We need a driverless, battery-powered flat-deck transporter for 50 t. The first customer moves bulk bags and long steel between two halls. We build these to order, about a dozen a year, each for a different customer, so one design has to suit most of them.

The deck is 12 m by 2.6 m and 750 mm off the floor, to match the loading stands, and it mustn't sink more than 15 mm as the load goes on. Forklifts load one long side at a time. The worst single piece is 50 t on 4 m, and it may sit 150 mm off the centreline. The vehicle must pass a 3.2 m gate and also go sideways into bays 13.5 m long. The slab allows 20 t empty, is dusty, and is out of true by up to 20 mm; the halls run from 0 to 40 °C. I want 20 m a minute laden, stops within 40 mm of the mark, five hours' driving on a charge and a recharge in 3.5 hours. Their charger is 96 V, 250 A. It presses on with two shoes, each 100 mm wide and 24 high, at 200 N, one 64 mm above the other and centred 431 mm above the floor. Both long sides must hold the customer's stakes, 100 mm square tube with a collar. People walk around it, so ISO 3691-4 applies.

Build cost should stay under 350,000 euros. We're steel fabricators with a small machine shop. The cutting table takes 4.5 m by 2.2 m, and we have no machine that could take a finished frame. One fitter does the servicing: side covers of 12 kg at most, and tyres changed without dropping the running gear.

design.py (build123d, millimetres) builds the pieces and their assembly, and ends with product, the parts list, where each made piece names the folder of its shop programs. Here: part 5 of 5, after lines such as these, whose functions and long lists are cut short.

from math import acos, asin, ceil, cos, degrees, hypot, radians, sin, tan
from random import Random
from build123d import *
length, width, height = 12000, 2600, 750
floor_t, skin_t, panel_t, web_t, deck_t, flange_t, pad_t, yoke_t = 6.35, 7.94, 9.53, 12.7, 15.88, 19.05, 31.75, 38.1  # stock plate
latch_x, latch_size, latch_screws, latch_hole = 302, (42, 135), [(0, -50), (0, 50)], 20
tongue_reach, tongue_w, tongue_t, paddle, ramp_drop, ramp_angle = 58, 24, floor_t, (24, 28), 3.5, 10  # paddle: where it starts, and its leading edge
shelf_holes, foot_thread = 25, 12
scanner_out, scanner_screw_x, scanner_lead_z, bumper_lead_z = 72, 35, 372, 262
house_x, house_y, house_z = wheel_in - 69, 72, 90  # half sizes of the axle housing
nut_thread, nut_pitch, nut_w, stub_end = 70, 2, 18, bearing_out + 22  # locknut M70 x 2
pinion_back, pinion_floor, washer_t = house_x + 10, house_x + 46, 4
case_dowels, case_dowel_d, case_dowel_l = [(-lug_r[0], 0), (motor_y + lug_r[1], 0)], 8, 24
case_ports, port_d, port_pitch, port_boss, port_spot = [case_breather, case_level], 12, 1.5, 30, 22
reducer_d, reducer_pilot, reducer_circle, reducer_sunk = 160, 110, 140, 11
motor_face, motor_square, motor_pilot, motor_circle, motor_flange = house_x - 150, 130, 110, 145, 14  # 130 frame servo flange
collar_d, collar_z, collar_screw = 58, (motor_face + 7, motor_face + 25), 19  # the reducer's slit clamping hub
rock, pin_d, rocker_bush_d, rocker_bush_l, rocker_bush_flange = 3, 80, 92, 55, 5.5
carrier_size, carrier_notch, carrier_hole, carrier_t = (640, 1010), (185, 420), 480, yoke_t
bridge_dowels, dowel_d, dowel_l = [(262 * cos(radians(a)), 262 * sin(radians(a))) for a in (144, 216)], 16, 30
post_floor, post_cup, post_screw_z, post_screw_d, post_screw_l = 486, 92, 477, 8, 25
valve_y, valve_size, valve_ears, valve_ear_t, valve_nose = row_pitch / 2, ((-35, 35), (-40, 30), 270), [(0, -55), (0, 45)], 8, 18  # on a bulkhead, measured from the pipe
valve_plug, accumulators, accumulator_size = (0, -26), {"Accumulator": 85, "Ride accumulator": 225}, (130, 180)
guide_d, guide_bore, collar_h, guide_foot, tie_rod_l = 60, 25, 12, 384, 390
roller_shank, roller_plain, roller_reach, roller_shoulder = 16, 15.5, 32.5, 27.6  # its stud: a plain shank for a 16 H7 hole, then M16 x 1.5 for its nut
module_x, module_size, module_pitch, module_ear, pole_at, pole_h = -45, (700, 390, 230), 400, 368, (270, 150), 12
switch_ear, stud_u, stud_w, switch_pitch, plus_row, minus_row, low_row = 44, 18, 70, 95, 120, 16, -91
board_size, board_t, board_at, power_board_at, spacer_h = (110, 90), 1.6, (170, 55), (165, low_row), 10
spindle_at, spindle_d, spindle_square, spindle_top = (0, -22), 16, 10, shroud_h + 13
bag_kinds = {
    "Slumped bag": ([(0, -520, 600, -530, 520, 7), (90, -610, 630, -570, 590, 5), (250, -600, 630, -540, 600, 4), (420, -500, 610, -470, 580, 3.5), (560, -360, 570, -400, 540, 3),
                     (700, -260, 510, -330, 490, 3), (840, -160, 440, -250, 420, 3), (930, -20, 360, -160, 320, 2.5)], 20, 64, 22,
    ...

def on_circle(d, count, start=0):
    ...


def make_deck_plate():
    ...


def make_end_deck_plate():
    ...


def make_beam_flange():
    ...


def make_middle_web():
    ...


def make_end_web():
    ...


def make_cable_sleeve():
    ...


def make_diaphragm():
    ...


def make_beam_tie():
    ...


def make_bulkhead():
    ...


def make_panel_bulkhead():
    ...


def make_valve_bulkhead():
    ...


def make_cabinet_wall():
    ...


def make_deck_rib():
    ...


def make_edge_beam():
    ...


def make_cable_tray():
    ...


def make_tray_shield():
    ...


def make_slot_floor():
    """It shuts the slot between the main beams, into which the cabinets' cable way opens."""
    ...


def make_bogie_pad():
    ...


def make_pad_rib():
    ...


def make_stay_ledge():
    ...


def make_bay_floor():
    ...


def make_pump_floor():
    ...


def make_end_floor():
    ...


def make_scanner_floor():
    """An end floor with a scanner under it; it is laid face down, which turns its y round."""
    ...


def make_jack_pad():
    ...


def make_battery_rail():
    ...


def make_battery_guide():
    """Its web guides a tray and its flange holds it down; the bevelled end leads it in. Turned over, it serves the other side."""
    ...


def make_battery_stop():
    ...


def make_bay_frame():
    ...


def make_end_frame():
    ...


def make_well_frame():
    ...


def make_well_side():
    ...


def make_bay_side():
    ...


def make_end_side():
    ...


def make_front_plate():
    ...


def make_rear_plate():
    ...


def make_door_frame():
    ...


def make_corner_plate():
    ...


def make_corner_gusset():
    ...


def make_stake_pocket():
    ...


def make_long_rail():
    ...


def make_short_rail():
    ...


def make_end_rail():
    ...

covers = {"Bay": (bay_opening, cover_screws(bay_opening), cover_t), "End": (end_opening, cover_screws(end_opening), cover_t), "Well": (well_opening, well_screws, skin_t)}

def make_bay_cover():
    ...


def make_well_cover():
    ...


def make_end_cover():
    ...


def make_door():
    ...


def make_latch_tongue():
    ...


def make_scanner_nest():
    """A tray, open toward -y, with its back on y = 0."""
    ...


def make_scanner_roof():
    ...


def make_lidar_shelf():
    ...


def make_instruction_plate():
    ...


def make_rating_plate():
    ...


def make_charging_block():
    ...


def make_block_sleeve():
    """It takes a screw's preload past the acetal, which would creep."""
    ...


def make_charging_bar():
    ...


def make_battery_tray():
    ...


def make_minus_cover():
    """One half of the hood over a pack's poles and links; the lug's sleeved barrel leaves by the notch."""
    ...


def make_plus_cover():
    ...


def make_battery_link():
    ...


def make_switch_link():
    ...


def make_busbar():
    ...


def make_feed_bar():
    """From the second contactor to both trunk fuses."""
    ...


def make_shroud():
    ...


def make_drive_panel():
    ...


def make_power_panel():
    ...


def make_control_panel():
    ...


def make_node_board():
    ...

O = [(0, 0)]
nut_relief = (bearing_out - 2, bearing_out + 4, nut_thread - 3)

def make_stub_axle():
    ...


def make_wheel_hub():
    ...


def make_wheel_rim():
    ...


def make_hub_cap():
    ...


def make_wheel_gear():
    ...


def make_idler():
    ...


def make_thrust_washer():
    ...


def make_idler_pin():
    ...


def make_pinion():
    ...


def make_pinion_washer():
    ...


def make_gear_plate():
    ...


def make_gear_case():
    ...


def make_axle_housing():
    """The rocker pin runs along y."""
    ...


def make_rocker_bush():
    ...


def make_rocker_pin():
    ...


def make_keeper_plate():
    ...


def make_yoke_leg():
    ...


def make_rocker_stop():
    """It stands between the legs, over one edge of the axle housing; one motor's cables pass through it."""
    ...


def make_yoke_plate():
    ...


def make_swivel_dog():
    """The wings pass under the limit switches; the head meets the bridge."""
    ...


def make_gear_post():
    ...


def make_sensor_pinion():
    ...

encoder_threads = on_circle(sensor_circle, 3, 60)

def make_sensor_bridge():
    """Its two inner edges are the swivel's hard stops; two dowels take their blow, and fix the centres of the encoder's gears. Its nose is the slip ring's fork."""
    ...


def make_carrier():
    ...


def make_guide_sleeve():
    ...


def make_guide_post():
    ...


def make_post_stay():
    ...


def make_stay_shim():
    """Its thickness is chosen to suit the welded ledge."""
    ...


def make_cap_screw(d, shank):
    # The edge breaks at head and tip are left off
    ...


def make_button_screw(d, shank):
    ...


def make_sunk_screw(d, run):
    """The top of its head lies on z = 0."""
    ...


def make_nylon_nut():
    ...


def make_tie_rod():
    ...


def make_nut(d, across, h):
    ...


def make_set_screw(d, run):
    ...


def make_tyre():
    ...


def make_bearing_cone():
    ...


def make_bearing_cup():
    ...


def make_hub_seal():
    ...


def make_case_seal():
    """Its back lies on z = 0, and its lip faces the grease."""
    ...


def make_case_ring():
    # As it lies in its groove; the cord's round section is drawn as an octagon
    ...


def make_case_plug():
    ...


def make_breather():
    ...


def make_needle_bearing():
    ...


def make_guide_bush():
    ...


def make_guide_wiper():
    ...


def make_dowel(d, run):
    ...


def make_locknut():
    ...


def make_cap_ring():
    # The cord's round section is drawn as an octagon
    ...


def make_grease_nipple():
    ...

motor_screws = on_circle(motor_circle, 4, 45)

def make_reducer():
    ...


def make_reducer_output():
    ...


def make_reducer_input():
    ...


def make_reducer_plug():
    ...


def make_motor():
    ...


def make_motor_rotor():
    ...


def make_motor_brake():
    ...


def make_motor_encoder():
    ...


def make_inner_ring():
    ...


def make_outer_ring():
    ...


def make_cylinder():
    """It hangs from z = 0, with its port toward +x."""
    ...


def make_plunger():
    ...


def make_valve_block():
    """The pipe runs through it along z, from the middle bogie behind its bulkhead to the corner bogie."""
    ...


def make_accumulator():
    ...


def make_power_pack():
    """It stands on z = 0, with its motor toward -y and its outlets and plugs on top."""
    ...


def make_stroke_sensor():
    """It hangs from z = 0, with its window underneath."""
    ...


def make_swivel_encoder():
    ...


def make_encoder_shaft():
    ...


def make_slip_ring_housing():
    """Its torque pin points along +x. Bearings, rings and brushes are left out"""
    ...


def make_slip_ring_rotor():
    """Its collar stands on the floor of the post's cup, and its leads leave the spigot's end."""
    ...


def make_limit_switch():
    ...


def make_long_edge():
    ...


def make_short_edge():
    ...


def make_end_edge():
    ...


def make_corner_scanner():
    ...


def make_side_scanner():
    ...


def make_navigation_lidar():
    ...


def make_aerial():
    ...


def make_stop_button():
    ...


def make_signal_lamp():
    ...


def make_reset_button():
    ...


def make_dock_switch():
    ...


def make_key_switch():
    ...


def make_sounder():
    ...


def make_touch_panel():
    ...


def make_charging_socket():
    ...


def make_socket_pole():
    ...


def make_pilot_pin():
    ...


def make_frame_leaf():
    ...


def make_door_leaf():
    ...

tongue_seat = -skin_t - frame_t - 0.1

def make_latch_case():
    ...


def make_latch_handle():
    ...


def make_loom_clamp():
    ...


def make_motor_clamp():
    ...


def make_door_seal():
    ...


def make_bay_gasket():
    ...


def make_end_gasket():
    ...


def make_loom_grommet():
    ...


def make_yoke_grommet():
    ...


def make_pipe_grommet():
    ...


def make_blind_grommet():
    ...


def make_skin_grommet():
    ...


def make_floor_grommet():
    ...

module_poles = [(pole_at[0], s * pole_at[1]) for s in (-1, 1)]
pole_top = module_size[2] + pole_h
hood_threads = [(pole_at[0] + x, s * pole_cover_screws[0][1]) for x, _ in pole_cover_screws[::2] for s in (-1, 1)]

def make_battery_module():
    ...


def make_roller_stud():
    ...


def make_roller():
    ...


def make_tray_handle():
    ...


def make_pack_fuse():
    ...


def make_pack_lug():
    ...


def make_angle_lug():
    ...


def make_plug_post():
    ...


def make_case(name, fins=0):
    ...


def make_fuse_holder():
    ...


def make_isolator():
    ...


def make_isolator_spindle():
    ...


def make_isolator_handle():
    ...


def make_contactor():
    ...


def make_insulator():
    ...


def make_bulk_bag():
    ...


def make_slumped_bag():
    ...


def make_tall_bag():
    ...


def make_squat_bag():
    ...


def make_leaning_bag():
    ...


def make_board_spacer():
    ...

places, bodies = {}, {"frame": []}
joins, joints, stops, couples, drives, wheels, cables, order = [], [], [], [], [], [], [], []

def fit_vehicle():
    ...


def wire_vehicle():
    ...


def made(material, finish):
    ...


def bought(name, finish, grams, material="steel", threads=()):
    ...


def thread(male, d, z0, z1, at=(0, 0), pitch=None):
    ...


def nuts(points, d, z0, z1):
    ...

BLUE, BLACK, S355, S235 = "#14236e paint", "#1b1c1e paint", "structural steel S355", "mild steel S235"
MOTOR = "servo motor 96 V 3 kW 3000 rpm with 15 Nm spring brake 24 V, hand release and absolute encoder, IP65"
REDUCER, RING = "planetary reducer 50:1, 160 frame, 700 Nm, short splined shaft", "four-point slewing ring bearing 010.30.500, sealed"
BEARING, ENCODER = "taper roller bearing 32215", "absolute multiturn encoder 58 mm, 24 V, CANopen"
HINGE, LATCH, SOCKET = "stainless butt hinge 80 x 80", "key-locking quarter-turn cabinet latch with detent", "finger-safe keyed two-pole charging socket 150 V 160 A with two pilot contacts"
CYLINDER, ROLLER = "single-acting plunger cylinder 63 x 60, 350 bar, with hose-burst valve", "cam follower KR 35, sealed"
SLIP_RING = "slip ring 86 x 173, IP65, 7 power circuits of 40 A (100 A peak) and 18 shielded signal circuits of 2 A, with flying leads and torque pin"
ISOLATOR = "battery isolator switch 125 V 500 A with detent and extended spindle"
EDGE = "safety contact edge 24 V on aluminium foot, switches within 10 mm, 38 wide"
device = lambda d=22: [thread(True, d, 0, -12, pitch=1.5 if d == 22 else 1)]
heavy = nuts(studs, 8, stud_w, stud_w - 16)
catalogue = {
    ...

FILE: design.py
    **{name: made(S355, BLUE) for name in ("Beam flange", "Middle web", "End web", "Cable sleeve", "Diaphragm", "Beam tie", "Bulkhead", "Panel bulkhead", "Valve bulkhead", "Cabinet wall", "Deck rib", "Edge beam", "Bogie pad", "Pad rib", "Stay ledge", "Bay floor", "Pump floor", "End floor", "Scanner floor", "Slot floor", "Jack pad",
                                           "Well side", "Bay side", "End side", "Front plate", "Rear plate", "Bay frame", "End frame", "Well frame", "Door frame", "Stake pocket")},
    **{name: made(S235, BLUE) for name in ("Corner plate", "Cable tray", "Tray shield", "Battery rail", "Battery guide", "Battery stop", "Door", "Scanner nest", "Scanner roof", "Lidar shelf")},
    **{f"{kind} cover": made("aluminium 5052-H32", BLUE) for kind in covers},
    **{name: made(S235, BLACK) for name in ("Long rail", "Short rail", "End rail", "Corner gusset", "Battery tray")},
    **{name: made(S355, BLACK) for name in ("Carrier", "Post stay", "Sensor bridge", "Yoke plate", "Yoke leg", "Rocker stop", "Swivel dog", "Axle housing", "Gear plate")},
    **{name: made(S235, "zinc steel") for name in ("Latch tongue", "Keeper plate", "Pinion washer", "Block sleeve", "Stay shim")},
    **{name: made("aluminium 5052-H32", "aluminium") for name in ("Drive panel", "Power panel", "Control panel", "Rating plate")},
    **{name: made("copper", "copper") for name in ("Battery link", "Switch link", "Feed bar", "Busbar")},
    **{name: made("PA12", "grey plastic") for name in ("Shroud", "Minus cover", "Plus cover")},
    **{name: made("case-hardening steel 16MnCr5", "steel") for name in ("Wheel gear", "Idler", "Pinion", "Idler pin")},
    **{name: made("phosphor bronze", "bronze") for name in ("Thrust washer", "Rocker bush")},
    "Instruction plate": made("aluminium 5052-H32", "white paint"),
    "Charging block": made("acetal (POM)", "black plastic"),
    "Charging bar": made("copper", "silver"),
    "Stub axle": {**made("alloy steel 42CrMo4", "steel"), "threads": [thread(True, nut_thread, stub_end, nut_relief[1], pitch=nut_pitch)]},
    "Rocker pin": made("alloy steel 42CrMo4", "steel"),
    "Guide post": made("steel C45", "chrome"),
    "Guide sleeve": made(S355, BLACK),
    **{name: made(S355, BLACK) for name in ("Wheel hub", "Wheel rim")},
    "Gear case": made("aluminium A356", BLACK),
    "Hub cap": made("aluminium 6061-T6", "aluminium"),
    "Gear post": made("aluminium 6061-T6", "aluminium"),
    "Sensor pinion": made("brass C360", "brass"),
    "Node board": made("FR4", "green plastic"),
    "Tyre": bought("press-on polyurethane tyre 400 x 200 - 305, 95 Shore A on a steel band, 7 t", "#b4642d plastic", 23000, "polyurethane on steel"),
    "Bearing cone": bought(BEARING, "steel", 1150),
    "Bearing cup": bought(BEARING, "steel", 600),
    "Hub seal": bought("radial shaft seal DIN 3760 A 95 x 130 x 12", "black rubber", 110, "rubber NBR"),
    "Locknut": bought("slotted locknut KMK 14, M70 x 2, self-locking", "steel", 370, threads=[thread(False, nut_thread, 0, nut_w, pitch=nut_pitch)]),
    "Case seal": bought("radial shaft seal DIN 3760 A 250 x 280 x 15", "black rubber", 330, "rubber NBR"),
    "Case O-ring": bought("O-ring 428 x 3", "black rubber", 12, "rubber NBR"),
    "Breather": bought("gearbox breather valve M12 x 1.5, opens at 0.1 bar", "brass", 30, "brass", [thread(True, port_d, 0, -12, pitch=port_pitch)]),
    "Case plug": bought("magnetic screw plug M12 x 1.5 with sealing ring", "zinc steel", 28, threads=[thread(True, port_d, 0, -12, pitch=port_pitch)]),
    "Needle bearing": bought("needle roller bearing NK 65/25", "steel", 220),
    "Cap O-ring": {"bought": "ORING 124x3", "material": "rubber NBR"},
    "Grease nipple": bought("grease nipple DIN 71412 M8", "zinc steel", 6, threads=[thread(True, 8, 0, -6)]),
    "Reducer": bought(REDUCER, "#c8321e paint", 14000, threads=nuts(on_circle(reducer_circle, 4, 45), 10, house_x, house_x - 22) + nuts(motor_screws, 8, motor_face, motor_face + 20)),
    "Reducer output": bought(REDUCER, "steel", 4500, threads=nuts(O, 10, pinion_floor - 0.5, pinion_floor - 24)),
    "Reducer input": bought(REDUCER, "steel", 500, threads=[{"male": False, "d": 6, "pitch": 1, "from": [collar_screw, 1, sum(collar_z) / 2], "to": [collar_screw, 20, sum(collar_z) / 2]}]),
    "Reducer plug": bought("rubber sealing plug 11", "black rubber", 1, "rubber NBR"),
    "Motor": bought(MOTOR, "black paint", 7500),
    "Motor rotor": bought(MOTOR, "steel", 3200),
    "Motor brake": bought(MOTOR, "dark grey paint", 2300),
    "Motor encoder": bought(MOTOR, "black plastic", 350),
    "Inner ring": bought(RING, "steel", 41000),
    "Outer ring": bought(RING, "steel", 44000),
    "Guide bush": bought("wrapped plain bush ISO 3547, 60 x 65 x 50, steel with acetal lining and grease pockets", "bronze", 170),
    "Guide wiper": bought("press-in rod wiper 60 x 70 x 7", "black rubber", 14, "rubber NBR"),
    "Cylinder": bought(CYLINDER, "black paint", 3400),
    "Plunger": bought(CYLINDER, "chrome", 2200),
    "Valve block": bought("in-line valve block 350 bar: normally shut seat valve 24 V 18 W with a 205 bar relief across it, two CANopen pressure sensors, two throttled accumulator ports, bleed coupling", "zinc steel", 10200,
                          threads=[{"male": False, "d": 22, "pitch": 1.5, "from": [0, valve_size[1][0], z], "to": [0, valve_size[1][0] + 16, z]} for z in accumulators.values()]),
    **{name: bought(f"diaphragm accumulator 0.75 L, 330 bar, precharged to {bar} bar, M22 x 1.5", "black paint", 5000, threads=[thread(True, 22, 0, -14, pitch=1.5)]) for name, bar in zip(accumulators, (180, 32))},
    "Power pack": bought("hydraulic power pack 96 V 1.2 kW, 2.5 L/min, with 5 L tank, filter, 220 bar relief, two leak-free fill and drain valves 24 V 18 W and CANopen controller", "dark grey paint", 24000),
    "Stroke sensor": bought("laser distance sensor 50 to 150 mm, IP67, 24 V 1 W, CANopen", "dark grey plastic", 130, "aluminium"),
    "Swivel encoder": bought(ENCODER, "aluminium", 300, "aluminium", nuts(encoder_threads, 4, 0, 10)),
    "Encoder shaft": bought(ENCODER, "steel", 50),
    "Slip ring housing": bought(SLIP_RING, "aluminium", 1400, "aluminium"),
    "Slip ring rotor": bought(SLIP_RING, "aluminium", 1200, "aluminium"),
    "Limit switch": bought("inductive limit switch M18, 24 V, 5 mm range", "nickel", 60, "brass", [thread(True, 18, 0, -web_t - 1.5, pitch=1)]),
    "Long edge": bought(EDGE + ", 100 high, 4115 long", "black rubber", 9500, "rubber EPDM on aluminium"),
    "Short edge": bought(EDGE + ", 100 high, 1633 long", "black rubber", 3750, "rubber EPDM on aluminium"),
    "End edge": bought(EDGE + ", 84 high, 2876 long, with two active mitred corners and 100 high legs", "black rubber", 7800, "rubber EPDM on aluminium"),
    "Corner scanner": bought("safety laser scanner 275 deg, 24 V 7 W, flying lead with M12 plug", "#2b2d26 plastic", 1150, "aluminium", nuts([(-scanner_screw_x, 0), (scanner_screw_x, 0)], 5, 0, foot_thread)),
    "Side scanner": bought("compact safety laser scanner 270 deg, 24 V 6 W, flying lead with M12 plug", "grey plastic", 500, "aluminium", nuts([(-shelf_holes, 0), (shelf_holes, 0)], 5, 0, foot_thread)),
    "Navigation lidar": bought("navigation lidar, 16 beams, 24 V 9 W, flying lead with M12 plug", "#23262e plastic", 870, "aluminium", nuts([(-shelf_holes, 0), (shelf_holes, 0)], 5, 0, foot_thread)),
    "Aerial": bought("whip aerial on a magnet foot", "black plastic", 70),
    "Stop button": bought("emergency stop button 22 mm, two NC contacts 24 V", "red plastic", 90, "PA6", device()),
    "Signal lamp": bought("LED signal lamp 22 mm, 24 V 1 W", "#e89a1c plastic", 40, "PC", device()),
    "Reset button": bought("reset push button 16 mm, 24 V", "stainless steel", 25, "stainless steel", device(16)),
    "Dock switch": bought("coded RFID safety switch M22, two channels, 20 mm range, 24 V 1 W", "black plastic", 60, "PBT-GF30", device()),
    "Key switch": bought("key switch 22 mm, 24 V", "chrome", 70, "brass", device()),
    "Sounder": bought("panel sounder 22 mm, 24 V 1 W", "black plastic", 40, "PA6", device()),
    "Touch panel": bought("touch panel 10.4 inch, 24 V 15 W", "dark grey plastic", 1900, "aluminium"),
    "Charging socket": bought(SOCKET, "black plastic", 140, "PC V0"),
    "Socket pole": bought(SOCKET, "brass", 21, "brass"),
    "Pilot pin": bought(SOCKET, "brass", 2.6, "brass"),
    "Frame leaf": bought(HINGE, "stainless steel", 155, "stainless steel"),
    "Door leaf": bought(HINGE, "stainless steel", 130, "stainless steel"),
    "Latch case": bought(LATCH, "chrome", 260, "zinc", nuts(latch_screws, 5, 0, 8)),
    "Latch handle": bought(LATCH, "chrome", 140, "zinc", nuts(O, 5, tongue_seat - tongue_t + 0.3, tongue_seat + 8)),
    "Loom grommet": bought("rubber grommet 76 x 64", "black rubber", 35, "rubber EPDM"),
    "Yoke grommet": bought("rubber grommet 50 x 42 for 19 mm plate", "black rubber", 16, "rubber EPDM"),
    "Pipe grommet": bought("rubber grommet 20 x 12 for 13 mm plate", "black rubber", 4, "rubber EPDM"),
    "Blind grommet": bought("blind rubber grommet 20 for 13 mm plate", "black rubber", 4, "rubber EPDM"),
    "Loom clamp": bought("rubber-lined cable clamp 60 on an M8 stud", "zinc steel", 85, threads=[thread(True, 8, 0, -10)]),
    "Motor clamp": bought("rubber-lined cable clamp 24 on an M8 stud", "zinc steel", 45, threads=[thread(True, 8, 0, -10)]),
    "Door seal": bought("self-adhesive closed-cell EPDM foam seal strip 10 x 2.4, 2.1 m", "black rubber", 8, "foam"),
    "Bay gasket": bought("self-adhesive flat gasket strip 22 x 2, 3.3 m", "black rubber", 175, "rubber EPDM"),
    "End gasket": bought("self-adhesive flat gasket strip 22 x 2, 2 m", "black rubber", 105, "rubber EPDM"),
    "Skin grommet": bought("split rubber grommet 22 x 8 for 8 mm plate", "black rubber", 5, "rubber EPDM"),
    "Floor grommet": bought("split rubber grommet 22 x 8 for 6 mm plate", "black rubber", 4, "rubber EPDM"),
    "Battery module": bought("lithium-ion LFP battery module 32 V 350 Ah with BMS protection and thermistors", "#2f8f46 paint", 98000, threads=nuts(module_poles, 12, pole_top, pole_top - 24) + nuts(hood_threads, 5, module_size[2], module_size[2] - 12)),
    "Roller stud": bought(ROLLER, "steel", 100, threads=[thread(True, roller_shank, -roller_plain, -roller_reach, pitch=1.5)]),
    "Roller": bought(ROLLER, "steel", 80),
    "Tray handle": bought("steel bow handle 170, screwed from the front", "zinc steel", 650),
    "Pack switch": bought("battery disconnect unit 125 V 250 A: two contactors, BMS master with precharge, finger-safe keyed plugs", "orange plastic", 2600, "PBT-GF30 V0"),
    "Pack fuse": bought("bolt-in battery fuse 125 V 250 A, holes 100 apart", "white plastic", 380, "ceramic and copper"),
    "Pack lug": bought("crimp cable lug 70 mm2, M12, with insulating sleeve", "tin", 70, "copper"),
    "Angle lug": bought("crimp cable lug at 90 deg, M8", "tin", 65, "copper"),
    "Plug post": bought("finger-safe plug post 250 A on an M8 lug, keyed", "orange plastic", 75, "copper and PA6 V0"),
    "Servo drive": bought("servo drive 96 V, 40 A rated, 100 A peak, CANopen, safe torque off", "black paint", 1700, "aluminium"),
    "Branch fuse": bought("distribution block with branch fuse 125 V 80 A and an outlet fused at 25 A", "grey plastic", 300, "PA6 V0"),
    "Terminal block": bought("pluggable terminal block, 24 keyed and fused ways, 24 V 32 A", "#3a9b5c plastic", 380, "PA6 V0"),
    "Precharge unit": bought("precharge relay with 47 ohm 100 W resistor and control fuse 125 V 15 A", "aluminium", 350, "aluminium"),
    "Insulation monitor": bought("insulation monitor for unearthed DC to 150 V, 24 V 2 W", "grey plastic", 150, "PC"),
    "Bar switch": bought("DC contactor box with 315 A fuse, a contactor with mirror contact in each pole, fused sense leads and finger-safe plugs, 125 V, two coils 24 V 2 W", "dark grey plastic", 1500, "PBT-GF30 V0"),
    "Bar monitor": bought("two-channel safety voltage monitor for DC to 150 V, trips at 25 V, 24 V 2 W", "yellow plastic", 160, "PC"),
    "Brake contactor": bought("DC contactor 24 V 40 A with mirror contact, makes 400 A, coil 24 V 4 W with suppressor", "grey plastic", 420, "PA6 V0"),
    "Socket switch": bought("two-pole DC contactor box with 200 A fuse, auxiliary contacts and finger-safe plugs, 125 V, coil 24 V 4 W", "dark grey plastic", 1400, "PBT-GF30 V0"),
    "Computer": bought("fanless vehicle computer with Wi-Fi and two Ethernet ports, 24 V 45 W", "dark grey paint", 1800, "aluminium"),
    "Converter": bought("isolated DC/DC converter 96 V to 24 V 750 W", "aluminium", 1200, "aluminium"),
    "Safety controller": bought("two-channel safety controller 24 V 6 W with 10 A relay outputs", "yellow plastic", 500, "PC"),
    "Radio receiver": bought("radio remote receiver with stop relay, 24 V 3 W", "grey plastic", 250, "ABS"),
    "Main fuse": bought("main fuse 125 V 400 A in its holder", "white plastic", 450, "PBT-GF30 V0", heavy),
    "Trunk fuse": bought("fuse 125 V 200 A in its holder", "white plastic", 420, "PBT-GF30 V0", heavy),
    "Isolator": bought(ISOLATOR, "black plastic", 520, "PBT-GF30 V0", heavy),
    "Isolator spindle": bought(ISOLATOR, "black plastic", 25, "PBT-GF30 V0", nuts(O, 5, spindle_top, spindle_top - 12)),
    "Isolator handle": bought("padlockable switch handle for a 10 mm square", "red plastic", 40, "PA6 V0"),
    "Contactor": bought("sealed DC contactor 500 A, coil 24 V 2 W", "black plastic", 430, "PBT-GF30 V0", heavy),
    "Insulator": bought("busbar insulator 30 x 70, M8", "#9c2b1e plastic", 110, "bakelite", [thread(True, 8, 0, -8), *nuts(O, 8, stud_w, stud_w - 16)]),
    "Board spacer": bought("hexagon spacer M3 x 10, male and female", "brass", 2, "brass", [thread(True, 3, 0, -6), *nuts(O, 3, spacer_h, spacer_h - 7)]),
    **{name: {**bought(f"woven {name.lower()}, filled with 1 t", "#c9d0d8 plastic", 1_000_000, "PP"), "prop": True} for name in bag_kinds},
    "Tie rod": {"bought": f"ROD M20x{tie_rod_l}"},
    "Tie nut": {"bought": "ISO4032 M20"},
    "Dowel": {"bought": "ISO2338 16x30"},
    "Case dowel": {"bought": "ISO2338 8x24"},
    "Roller nut": {"bought": "ISO4035 M16x1.5"},
    "Nylon nut": {"bought": "ISO7040 M8"},
    "Sunk screw M6x16": {"bought": "ISO10642 M6x16"},
    "Set screw": {"bought": "ISO4026 M4x8"},
    "Set screw M8x25": {"bought": f"ISO4026 M{post_screw_d}x{post_screw_l}"},
}


def copies(piece, shape):
    return [place * shape for place in places[piece]]


if __name__ == "__main__":
    deck = fit_vehicle()
    wire_vehicle()
    assembly = Compound(children=[
        *copies("Beam flange", make_beam_flange()),  # Beam flange
        *copies("End web", make_end_web()),  # End web
        *copies("Middle web", make_middle_web()),  # Middle web
        *copies("Diaphragm", make_diaphragm()),  # Diaphragm
        *copies("Cable sleeve", make_cable_sleeve()),  # Cable sleeve
        *copies("Beam tie", make_beam_tie()),  # Beam tie
        *copies("Slot floor", make_slot_floor()),  # Slot floor
        *copies("Bulkhead", make_bulkhead()),  # Bulkhead
        *copies("Panel bulkhead", make_panel_bulkhead()),  # Panel bulkhead
        *copies("Valve bulkhead", make_valve_bulkhead()),  # Valve bulkhead

        *copies("Cabinet wall", make_cabinet_wall()),  # Cabinet wall
        *copies("Deck rib", make_deck_rib()),  # Deck rib
        *copies("Tray shield", make_tray_shield()),  # Tray shield
        *copies("Edge beam", make_edge_beam()),  # Edge beam
        *copies("Bogie pad", make_bogie_pad()),  # Bogie pad
        *copies("Pad rib", make_pad_rib()),  # Pad rib
        *copies("Stay ledge", make_stay_ledge()),  # Stay ledge
        *copies("Deck plate", make_deck_plate()),  # Deck plate
        *copies("End deck plate", make_end_deck_plate()),  # End deck plate
        *copies("Cable tray", make_cable_tray()),  # Cable tray
        *copies("Front plate", make_front_plate()),  # Front plate
        *copies("Rear plate", make_rear_plate()),  # Rear plate
        *copies("Door frame", make_door_frame()),  # Door frame
        *copies("End side", make_end_side()),  # End side
        *copies("Well side", make_well_side()),  # Well side
        *copies("Bay side", make_bay_side()),  # Bay side
        *copies("End frame", make_end_frame()),  # End frame
        *copies("Well frame", make_well_frame()),  # Well frame
        *copies("Bay frame", make_bay_frame()),  # Bay frame
        *copies("Corner plate", make_corner_plate()),  # Corner plate
        *copies("Bay floor", make_bay_floor()),  # Bay floor
        *copies("Pump floor", make_pump_floor()),  # Pump floor
        *copies("Battery rail", make_battery_rail()),  # Battery rail
        *copies("Battery guide", make_battery_guide()),  # Battery guide
        *copies("Battery stop", make_battery_stop()),  # Battery stop
        *copies("End floor", make_end_floor()),  # End floor
        *copies("Scanner floor", make_scanner_floor()),  # Scanner floor
        *copies("Stake pocket", make_stake_pocket()),  # Stake pocket
        *copies("Jack pad", make_jack_pad()),  # Jack pad
        *copies("Long rail", make_long_rail()),  # Long rail
        *copies("Short rail", make_short_rail()),  # Short rail
        *copies("Corner gusset", make_corner_gusset()),  # Corner gusset
        *copies("End rail", make_end_rail()),  # End rail
        *copies("Pipe grommet", make_pipe_grommet()),  # Pipe grommet
        *copies("Blind grommet", make_blind_grommet()),  # Blind grommet
        *copies("Cylinder", make_cylinder()),  # Cylinder
        *copies("Plunger", make_plunger()),  # Plunger
        *copies("Valve block", make_valve_block()),  # Valve block
        *copies("Accumulator", make_accumulator()),  # Accumulator
        *copies("Ride accumulator", make_accumulator()),  # Ride accumulator
        *copies("Power pack", make_power_pack()),  # Power pack
        *copies("Stroke sensor", make_stroke_sensor()),  # Stroke sensor
        *copies("Yoke plate", make_yoke_plate()),  # Yoke plate
        *copies("Yoke leg", make_yoke_leg()),  # Yoke leg
        *copies("Rocker stop", make_rocker_stop()),  # Rocker stop
        *copies("Swivel dog", make_swivel_dog()),  # Swivel dog
        *copies("Gear post", make_gear_post()),  # Gear post
        *copies("Yoke grommet", make_yoke_grommet()),  # Yoke grommet
        *copies("Motor clamp", make_motor_clamp()),  # Motor clamp
        *copies("Axle housing", make_axle_housing()),  # Axle housing
        *copies("Rocker bush", make_rocker_bush()),  # Rocker bush
        *copies("Grease nipple", make_grease_nipple()),  # Grease nipple
        *copies("Rocker pin", make_rocker_pin()),  # Rocker pin
        *copies("Keeper plate", make_keeper_plate()),  # Keeper plate
        *copies("Gear plate", make_gear_plate()),  # Gear plate
        *copies("Reducer", make_reducer()),  # Reducer
        *copies("Reducer output", make_reducer_output()),  # Reducer output
        *copies("Reducer input", make_reducer_input()),  # Reducer input
        *copies("Pinion", make_pinion()),  # Pinion
        *copies("Pinion washer", make_pinion_washer()),  # Pinion washer
        *copies("Thrust washer", make_thrust_washer()),  # Thrust washer
        *copies("Idler", make_idler()),  # Idler
        *copies("Needle bearing", make_needle_bearing()),  # Needle bearing
        *copies("Idler pin", make_idler_pin()),  # Idler pin
        *copies("Breather", make_breather()),  # Breather
        *copies("Case plug", make_case_plug()),  # Case plug
        *copies("Case dowel", make_dowel(case_dowel_d, case_dowel_l)),  # Case dowel
        *copies("Stub axle", make_stub_axle()),  # Stub axle
        *copies("Gear case", make_gear_case()),  # Gear case
        *copies("Case seal", make_case_seal()),  # Case seal
        *copies("Case O-ring", make_case_ring()),  # Case O-ring
        *copies("Wheel hub", make_wheel_hub()),  # Wheel hub
        *copies("Wheel rim", make_wheel_rim()),  # Wheel rim
        *copies("Tyre", make_tyre()),  # Tyre
        *copies("Bearing cup", make_bearing_cup()),  # Bearing cup
        *copies("Bearing cone", make_bearing_cone()),  # Bearing cone
        *copies("Hub seal", make_hub_seal()),  # Hub seal
        *copies("Wheel gear", make_wheel_gear()),  # Wheel gear
        *copies("Locknut", make_locknut()),  # Locknut
        *copies("Hub cap", make_hub_cap()),  # Hub cap
        *copies("Cap O-ring", make_cap_ring()),  # Cap O-ring
        *copies("Carrier", make_carrier()),  # Carrier
        *copies("Dowel", make_dowel(dowel_d, dowel_l)),  # Dowel
        *copies("Guide sleeve", make_guide_sleeve()),  # Guide sleeve
        *copies("Guide bush", make_guide_bush()),  # Guide bush
        *copies("Guide wiper", make_guide_wiper()),  # Guide wiper
        *copies("Outer ring", make_outer_ring()),  # Outer ring
        *copies("Inner ring", make_inner_ring()),  # Inner ring
        *copies("Sensor bridge", make_sensor_bridge()),  # Sensor bridge
        *copies("Swivel encoder", make_swivel_encoder()),  # Swivel encoder
        *copies("Encoder shaft", make_encoder_shaft()),  # Encoder shaft
        *copies("Sensor pinion", make_sensor_pinion()),  # Sensor pinion
        *copies("Set screw", make_set_screw(4, 8)),  # Set screw
        *copies("Slip ring housing", make_slip_ring_housing()),  # Slip ring housing
        *copies("Slip ring rotor", make_slip_ring_rotor()),  # Slip ring rotor
        *copies("Set screw M8x25", make_set_screw(post_screw_d, post_screw_l)),  # Set screw M8x25
        *copies("Limit switch", make_limit_switch()),  # Limit switch
        *copies("Guide post", make_guide_post()),  # Guide post
        *copies("Stay shim", make_stay_shim()),  # Stay shim
        *copies("Post stay", make_post_stay()),  # Post stay
        *copies("Tie rod", make_tie_rod()),  # Tie rod
        *copies("Tie nut", make_nut(20, 30, 18)),  # Tie nut
        *copies("Motor", make_motor()),  # Motor
        *copies("Motor rotor", make_motor_rotor()),  # Motor rotor
        *copies("Motor brake", make_motor_brake()),  # Motor brake
        *copies("Motor encoder", make_motor_encoder()),  # Motor encoder
        *copies("Reducer plug", make_reducer_plug()),  # Reducer plug
        *copies("Loom grommet", make_loom_grommet()),  # Loom grommet
        *copies("Loom clamp", make_loom_clamp()),  # Loom clamp
        *copies("Drive panel", make_drive_panel()),  # Drive panel
        *copies("Servo drive", make_case("Servo drive", fins=9)),  # Servo drive
        *copies("Branch fuse", make_case("Branch fuse")),  # Branch fuse
        *copies("Terminal block", make_case("Terminal block")),  # Terminal block
        *copies("Board spacer", make_board_spacer()),  # Board spacer
        *copies("Node board", make_node_board()),  # Node board
        *copies("Roller stud", make_roller_stud()),  # Roller stud
        *copies("Roller", make_roller()),  # Roller
        *copies("Roller nut", make_nut(roller_shank, 24, 8)),  # Roller nut
        *copies("Battery tray", make_battery_tray()),  # Battery tray
        *copies("Battery module", make_battery_module()),  # Battery module
        *copies("Tray handle", make_tray_handle()),  # Tray handle
        *copies("Pack switch", make_case("Pack switch")),  # Pack switch
        *copies("Pack fuse", make_pack_fuse()),  # Pack fuse
        *copies("Battery link", make_battery_link()),  # Battery link
        *copies("Pack lug", make_pack_lug()),  # Pack lug
        *copies("Plus cover", make_plus_cover()),  # Plus cover
        *copies("Minus cover", make_minus_cover()),  # Minus cover
        *copies("Power panel", make_power_panel()),  # Power panel
        *copies("Precharge unit", make_case("Precharge unit")),  # Precharge unit
        *copies("Insulation monitor", make_case("Insulation monitor")),  # Insulation monitor
        *copies("Bar switch", make_case("Bar switch")),  # Bar switch
        *copies("Bar monitor", make_case("Bar monitor")),  # Bar monitor
        *copies("Socket switch", make_case("Socket switch")),  # Socket switch
        *copies("Main fuse", make_fuse_holder()),  # Main fuse
        *copies("Trunk fuse", make_fuse_holder()),  # Trunk fuse
        *copies("Isolator", make_isolator()),  # Isolator
        *copies("Isolator spindle", make_isolator_spindle()),  # Isolator spindle
        *copies("Contactor", make_contactor()),  # Contactor
        *copies("Insulator", make_insulator()),  # Insulator
        *copies("Switch link", make_switch_link()),  # Switch link
        *copies("Feed bar", make_feed_bar()),  # Feed bar
        *copies("Busbar", make_busbar()),  # Busbar
        *copies("Plug post", make_plug_post()),  # Plug post
        *copies("Angle lug", make_angle_lug()),  # Angle lug
        *copies("Nylon nut", make_nylon_nut()),  # Nylon nut
        *copies("Shroud", make_shroud()),  # Shroud
        *copies("Isolator handle", make_isolator_handle()),  # Isolator handle
        *copies("Control panel", make_control_panel()),  # Control panel
        *copies("Computer", make_case("Computer", fins=16)),  # Computer
        *copies("Converter", make_case("Converter", fins=12)),  # Converter
        *copies("Safety controller", make_case("Safety controller")),  # Safety controller
        *copies("Radio receiver", make_case("Radio receiver")),  # Radio receiver
        *copies("Brake contactor", make_case("Brake contactor")),  # Brake contactor
        *copies("Dock switch", make_dock_switch()),  # Dock switch
        *copies("Charging block", make_charging_block()),  # Charging block
        *copies("Charging bar", make_charging_bar()),  # Charging bar
        *copies("Block sleeve", make_block_sleeve()),  # Block sleeve
        *copies("Charging socket", make_charging_socket()),  # Charging socket
        *copies("Socket pole", make_socket_pole()),  # Socket pole
        *copies("Pilot pin", make_pilot_pin()),  # Pilot pin
        *copies("Instruction plate", make_instruction_plate()),  # Instruction plate
        *copies("Rating plate", make_rating_plate()),  # Rating plate
        *copies("Stop button", make_stop_button()),  # Stop button
        *copies("Key switch", make_key_switch()),  # Key switch
        *copies("Sounder", make_sounder()),  # Sounder
        *copies("Signal lamp", make_signal_lamp()),  # Signal lamp
        *copies("Touch panel", make_touch_panel()),  # Touch panel
        *copies("Bay gasket", make_bay_gasket()),  # Bay gasket
        *copies("End gasket", make_end_gasket()),  # End gasket
        *copies("Bay cover", make_bay_cover()),  # Bay cover
        *copies("End cover", make_end_cover()),  # End cover
        *copies("Well cover", make_well_cover()),  # Well cover
        *copies("Floor grommet", make_floor_grommet()),  # Floor grommet
        *copies("Skin grommet", make_skin_grommet()),  # Skin grommet
        *copies("Side scanner", make_side_scanner()),  # Side scanner
        *copies("Lidar shelf", make_lidar_shelf()),  # Lidar shelf
        *copies("Navigation lidar", make_navigation_lidar()),  # Navigation lidar
        *copies("Scanner nest", make_scanner_nest()),  # Scanner nest
        *copies("Corner scanner", make_corner_scanner()),  # Corner scanner
        *copies("Scanner roof", make_scanner_roof()),  # Scanner roof
        *copies("Aerial", make_aerial()),  # Aerial
        *copies("Reset button", make_reset_button()),  # Reset button
        *copies("Door", make_door()),  # Door
        *copies("Door seal", make_door_seal()),  # Door seal
        *copies("Frame leaf", make_frame_leaf()),  # Frame leaf
        *copies("Door leaf", make_door_leaf()),  # Door leaf
        *copies("Latch case", make_latch_case()),  # Latch case
        *copies("Latch handle", make_latch_handle()),  # Latch handle
        *copies("Latch tongue", make_latch_tongue()),  # Latch tongue
        *copies("Long edge", make_long_edge()),  # Long edge
        *copies("Short edge", make_short_edge()),  # Short edge
        *copies("End edge", make_end_edge()),  # End edge
        *copies("Bulk bag", make_bulk_bag()),  # Bulk bag
        *copies("Slumped bag", make_slumped_bag()),  # Slumped bag
        *copies("Tall bag", make_tall_bag()),  # Tall bag
        *copies("Squat bag", make_squat_bag()),  # Squat bag
        *copies("Leaning bag", make_leaning_bag()),  # Leaning bag
        *copies("Sunk screw M6x16", make_sunk_screw(6, 16)),  # Sunk screw M6x16
        *copies("Button screw M5x12", make_button_screw(5, 12)),  # Button screw M5x12
        *copies("Button screw M6x12", make_button_screw(6, 12)),  # Button screw M6x12
        *copies("Button screw M10x20", make_button_screw(10, 20)),  # Button screw M10x20
        *copies("Screw M3x6", make_cap_screw(3, 6)),  # Screw M3x6
        *copies("Screw M4x20", make_cap_screw(4, 20)),  # Screw M4x20
        *copies("Screw M5x12", make_cap_screw(5, 12)),  # Screw M5x12
        *copies("Screw M5x16", make_cap_screw(5, 16)),  # Screw M5x16
        *copies("Screw M6x12", make_cap_screw(6, 12)),  # Screw M6x12
        *copies("Screw M6x25", make_cap_screw(6, 25)),  # Screw M6x25
        *copies("Screw M8x16", make_cap_screw(8, 16)),  # Screw M8x16
        *copies("Screw M8x20", make_cap_screw(8, 20)),  # Screw M8x20
        *copies("Screw M8x25", make_cap_screw(8, 25)),  # Screw M8x25
        *copies("Screw M8x30", make_cap_screw(8, 30)),  # Screw M8x30
        *copies("Screw M10x25", make_cap_screw(10, 25)),  # Screw M10x25
        *copies("Screw M12x16", make_cap_screw(12, 16)),  # Screw M12x16
        *copies("Screw M12x20", make_cap_screw(12, 20)),  # Screw M12x20
        *copies("Screw M12x25", make_cap_screw(12, 25)),  # Screw M12x25
        *copies("Screw M12x30", make_cap_screw(12, 30)),  # Screw M12x30
        *copies("Screw M12x40", make_cap_screw(12, 40)),  # Screw M12x40
        *copies("Screw M12x60", make_cap_screw(12, 60)),  # Screw M12x60
        *copies("Screw M16x40", make_cap_screw(16, 40)),  # Screw M16x40
        *copies("Screw M16x50", make_cap_screw(16, 50)),  # Screw M16x50
        *copies("Screw M16x65", make_cap_screw(16, 65)),  # Screw M16x65
        *copies("Screw M16x90", make_cap_screw(16, 90)),  # Screw M16x90
        *copies("Screw M20x45", make_cap_screw(20, 45)),  # Screw M20x45
    ])

    # The screws and tie rods of the running gear are class 10.9, and all screws are set with thread locker, and stub axles and reducers with flange sealant, which isn't listed as a join
    screws = {name: {"bought": ("ISO7380 " if name.startswith("Button") else "ISO4762 ") + name.split()[-1]} for name in places if name not in catalogue}
    ride = lambda lift, tilt: {f"{joint} {n}": value for n in (1, 6) for joint, value in (("suspension", lift), ("rocker", tilt))}
    swing = lambda angle: {f"swivel {n}": angle for n in range(1, 7)}
    product = {
        "name": "Heavy-load flat-deck transport AGV, 50 t",
        "yearly": 12,
        "pieces": {name: entry if "bought" in entry else {"folder": name.lower().replace(" ", "_"), **entry} for name, entry in (catalogue | screws).items()},
        "bodies": bodies,
        "joins": joins,
        "joints": joints,
        "stops": stops,
        "couples": couples,
        "drives": drives,
        "rolls": {"along": [0, -1, 0], "wheels": wheels},
        "tools": [{"on": deck[2], "at": [0, 0, height], "payload_kg": 50000}],
        "carries": [{"on": deck, "newtons": 490500}],
        # 96 V, insulated from the frame and watched by the insulation monitor: two packs of 350 Ah. Each has a 250 A fuse and, on its tray, a pack switch that opens both poles
        #   when the key is off, a plug is drawn or the BMS trips. Their 70 mm2 leads meet at the 400 A fuse; the isolator and two contactors in series lead on to the feed bar (360 A at most).
        #   One 50 mm2 trunk a side, behind a 200 A fuse, feeds three 80 A branch fuses, each two servo drives; the middle one's 25 A outlet feeds that side's power pack (15 A), which runs at rest or in slow travel.
        #   Each servo drive (40 A, 100 A peak; it draws 30 A at most from the battery) has an orange cable to its motor (32 A, 47 A at the drives' torque limit) and a green one to its encoder.
        #   These and the brakes' grey cables cross each swivel by its slip ring: six phases and the motors' frame lead on 40 A rings; behind a shield, six cores and the screen of each encoder and two cores of each brake on 2 A rings.
        #   The charging bars (235 A, 95 mm2, 315 A fuse) and the socket (160 A, 50 mm2, 200 A fuse) each come in through a fused two-pole switch, between isolator and contactors, so charging leaves the drives dead.
        #   The safety controller shuts the bar switch, one pole by each channel, only while the dock switch reads a charger's tag, the drives are off and no stop button is down. It releases the drives
        #   only when both mirror contacts show open and the bar monitor reads under 25 V; live bars without a tag make it sound the alarm and open both pack switches. These signals have a cable of their own.
        #   The charger's own 24 V on the pilot pins shuts the socket switch, whose contacts open the stop loop; it then feeds the converter, so a flat battery is woken.
        # 24 V, 31 A from the isolated converter, fused ahead of the contactors (28.5 A drawn): the grey trunk carries it, with CAN, the key's line, the brakes' and valves' cores and both channels of the stop loop, to every terminal block.
        #   Each bogie's node board switches two brakes (0.8 A each) and reads two limit switches, which trip 4 deg before the stops; the swivel encoder, the stroke sensor, the valve blocks' pressure sensors and the power packs (one valve coil each at a time, 0.75 A) are on CAN.
        #   The control panel's board switches lamps and sounder; the power panel's switches the precharge relay, and reads the pilot and the insulation monitor.
        #   Five stop buttons, eight scanners, the contact edges and the radio's stop relay go to the safety controller. It drops both contactors, the drives' torque, the four link valves (3 A), and the coils (0.2 A each) of two brake contactors.
        #   These lie in series in the core that feeds the bogies' boards (10.3 A, 13.2 at most, against their 40), so either makes the brakes fall in; their mirror contacts are read before each restart.
        #   Each lidar has its own Ethernet cable to the computer, as have the touch panel and the Wi-Fi aerial their leads.
        # The zinc-plated runs are the suspension's oil pipes, drawn without their fittings
        # A cable is drawn as one sheath for all its cores, without its plug and the ties that hold it to its tray
        "cables": cables,
        # Frame and yokes are stress relieved and painted after their last weld; the cables and their lugs go in after the panels
        "order": order,
        "show": [{"move": {"roll": 400}, "seconds": 1.2},
                 {"move": {"roll": 600, **ride(25, rock)}, "seconds": 0.5, "steady": True},
                 {"move": {"roll": 800, **ride(0, 0)}, "seconds": 0.5, "steady": True},
                 {"move": {"roll": 1200}, "seconds": 1.2},
                 {"move": swing(90), "seconds": 2},
                 {"move": swing(0), "seconds": 2}],
        "tolerances": {piece: {"features": [{"at": [x, y, t - 5], "position": 0.04} for x, y in bridge_dowels]} for piece, t in (("Sensor bridge", web_t), ("Carrier", carrier_t))},
        "spec": {"size": [None, None, height], "grams": 18_000_000, "volts": 96, "watts": 34500},
    }
